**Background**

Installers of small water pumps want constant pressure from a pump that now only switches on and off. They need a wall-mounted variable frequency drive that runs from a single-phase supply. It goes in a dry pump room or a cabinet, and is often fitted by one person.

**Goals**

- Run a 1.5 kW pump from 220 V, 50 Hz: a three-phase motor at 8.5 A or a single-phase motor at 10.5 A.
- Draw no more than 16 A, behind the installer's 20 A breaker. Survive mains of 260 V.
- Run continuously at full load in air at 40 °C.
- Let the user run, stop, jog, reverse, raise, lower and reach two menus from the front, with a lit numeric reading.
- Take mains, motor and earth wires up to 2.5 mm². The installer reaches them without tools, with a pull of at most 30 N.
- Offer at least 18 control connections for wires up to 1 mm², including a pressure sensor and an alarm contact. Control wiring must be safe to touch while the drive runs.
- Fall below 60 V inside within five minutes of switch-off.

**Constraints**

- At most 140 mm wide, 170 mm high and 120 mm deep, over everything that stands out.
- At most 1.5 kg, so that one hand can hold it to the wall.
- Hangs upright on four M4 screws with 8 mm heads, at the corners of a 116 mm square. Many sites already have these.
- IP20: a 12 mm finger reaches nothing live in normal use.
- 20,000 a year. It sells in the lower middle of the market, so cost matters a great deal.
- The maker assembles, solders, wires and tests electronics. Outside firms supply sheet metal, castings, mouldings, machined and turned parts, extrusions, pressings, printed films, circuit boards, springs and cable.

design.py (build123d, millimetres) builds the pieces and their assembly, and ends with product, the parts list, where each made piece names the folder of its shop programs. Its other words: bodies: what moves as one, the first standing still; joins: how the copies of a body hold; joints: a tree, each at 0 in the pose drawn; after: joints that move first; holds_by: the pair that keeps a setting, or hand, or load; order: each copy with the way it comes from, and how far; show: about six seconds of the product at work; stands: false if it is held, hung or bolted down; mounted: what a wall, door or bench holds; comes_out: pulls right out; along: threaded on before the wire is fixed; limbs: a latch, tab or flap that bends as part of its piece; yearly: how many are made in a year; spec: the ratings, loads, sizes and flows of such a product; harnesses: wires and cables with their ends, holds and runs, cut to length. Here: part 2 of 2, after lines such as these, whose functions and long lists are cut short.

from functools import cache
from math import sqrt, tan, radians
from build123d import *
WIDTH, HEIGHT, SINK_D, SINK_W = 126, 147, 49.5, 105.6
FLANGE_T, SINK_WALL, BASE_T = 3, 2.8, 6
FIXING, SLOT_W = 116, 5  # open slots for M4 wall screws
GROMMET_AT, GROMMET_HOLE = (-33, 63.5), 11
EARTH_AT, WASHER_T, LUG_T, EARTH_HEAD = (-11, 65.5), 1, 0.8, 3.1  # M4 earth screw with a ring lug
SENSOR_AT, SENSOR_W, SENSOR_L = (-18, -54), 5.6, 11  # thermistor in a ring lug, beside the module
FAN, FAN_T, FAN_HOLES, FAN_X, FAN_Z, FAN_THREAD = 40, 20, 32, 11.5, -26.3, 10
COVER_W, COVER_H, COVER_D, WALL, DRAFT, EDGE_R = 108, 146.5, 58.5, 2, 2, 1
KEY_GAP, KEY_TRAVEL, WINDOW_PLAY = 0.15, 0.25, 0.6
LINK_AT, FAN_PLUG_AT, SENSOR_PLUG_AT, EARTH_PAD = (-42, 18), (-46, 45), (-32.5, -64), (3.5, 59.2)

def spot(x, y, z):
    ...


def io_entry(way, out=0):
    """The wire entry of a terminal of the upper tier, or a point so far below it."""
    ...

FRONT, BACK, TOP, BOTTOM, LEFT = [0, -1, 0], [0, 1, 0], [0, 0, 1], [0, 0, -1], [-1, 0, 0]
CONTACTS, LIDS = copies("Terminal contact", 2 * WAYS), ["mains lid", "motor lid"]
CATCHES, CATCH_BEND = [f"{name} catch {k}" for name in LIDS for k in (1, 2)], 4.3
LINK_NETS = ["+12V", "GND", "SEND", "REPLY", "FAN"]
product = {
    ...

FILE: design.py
    "harnesses": [
        {"name": "Earth wire", "after": "Terminal screw-6",
         "ends": {"pad": {"board": "Power board-1", "ref": "J5"},
                  "sink": {"on": "Earth screw-1", "by": "ring M4", "at": spot(*EARTH_AT, WASHER_T), "out": LEFT, "row": FRONT, "after": "Earth screw-1"}},
         "runs": [["sink", 72, spot(-33, 66, 12), spot(-19, 65, 24), spot(-5, 61, 24), "pad"]],
         "wires": [["PE", "sink.1", "pad.1", "2.5 mm2 green-yellow"]]},
        {"name": "Fan lead", "after": "Fan-1",
         "ends": {"fan": {"on": "Fan-1", "by": "lead", "at": spot(FAN_X - FAN / 2, GROMMET_AT[1], FAN_Z), "out": LEFT, "row": TOP},
                  "plug": {"board": "Power board-1", "ref": "J4"}},
         "holds": {"seal": {"by": "glue", "on": "Grommet-1", "at": spot(GROMMET_AT[0], GROMMET_AT[1] - 2.5, -BASE_T / 2), "along": FRONT}},  # silicone
         "runs": [["fan", 40, "seal", 55, spot(-36, 58.5, 18), spot(-45, 54, 27), "plug"]],
         "wires": [["+12V", "plug.1", "fan.1", "AWG26 red", 0.1], ["FAN", "plug.2", "fan.2", "AWG26 black", 0.1]]},
        {"name": "Sensor lead", "after": "Earth screw-1",
         "ends": {"sensor": {"on": "Heat sensor-1", "by": "lead", "at": spot(SENSOR_AT[0], SENSOR_AT[1] - SENSOR_L, SENSOR_W / 3), "out": BOTTOM, "row": LEFT},
                  "plug": {"board": "Power board-1", "ref": "J6"}},
         "runs": [["sensor", 50, spot(SENSOR_AT[0], -67, 12), spot(-25, SENSOR_PLUG_AT[1], 28), "plug"]],
         "wires": [[net, f"plug.{k + 1}", f"sensor.{k + 1}", "AWG26 PTFE white", 0.001] for k, net in enumerate(("HEAT", "DC-"))]},
        {"name": "Link cable", "after": "Fan screw-2",
         "ends": {"power": {"board": "Power board-1", "ref": "J3"},
                  "control": {"board": "Control board-1", "ref": "J2"}},  # the cable works either way round
         # Long enough to lay the cover beside the drive, and sleeved where it lies over live parts
         "runs": [{"via": ["power", 140, spot(-43, 0, 24), spot(-42, -25, 22), spot(-30, -35, 23), spot(-20, -23, 25), spot(-34, -8, 30), "control"], "cover": "sleeve"}],
         "wires": [[net, f"power.{k + 1}", f"control.{5 - k}", "AWG26 grey", 0.3] for k, net in enumerate(LINK_NETS)]},
        {"name": "Jumper",
         "ends": {end: {"on": "Control terminal block-1", "by": "screw", "at": io_entry(way), "out": BOTTOM} for end, way in (("common", 0), ("input", 4))},
         "runs": [["common", 38, io_entry(2, 17), "input"]],
         "wires": [["COM>X4", "common.1", "input.1", "0.5 mm2 red", 0.01]]},
    ],
    "show": [{"move": dict.fromkeys(CATCHES, CATCH_BEND), "seconds": 0.2}, {"move": dict.fromkeys(LIDS, 25), "seconds": 0.8},
             {"move": dict.fromkeys(LIDS, 0), "seconds": 0.8}, {"move": dict.fromkeys(CATCHES, 0), "seconds": 0.2},
             {"light": True, "seconds": 0.5}, {"move": {"run": KEY_TRAVEL}, "seconds": 0.3}, {"move": {"run": 0}, "seconds": 0.3},
             {"move": {"fan": 2160}, "seconds": 3, "steady": True}],
    "stands": False,
    "mounted": ["Heat sink-1"],
    "spec": {"size": [WIDTH, SINK_D + COVER_D, None], "mates": [["Heat sink-1", f"holes {FIXING}"]],  # open slots
             # The fault rating holds behind the installer's 20 A breaker, and IP20 with both lids on
             "volts": 220, "hz": 50, "amps": 14, "watts": 1500, "watts_lost": 70, "ka": 5, "cooling": "forced air", "ip": 20},
}
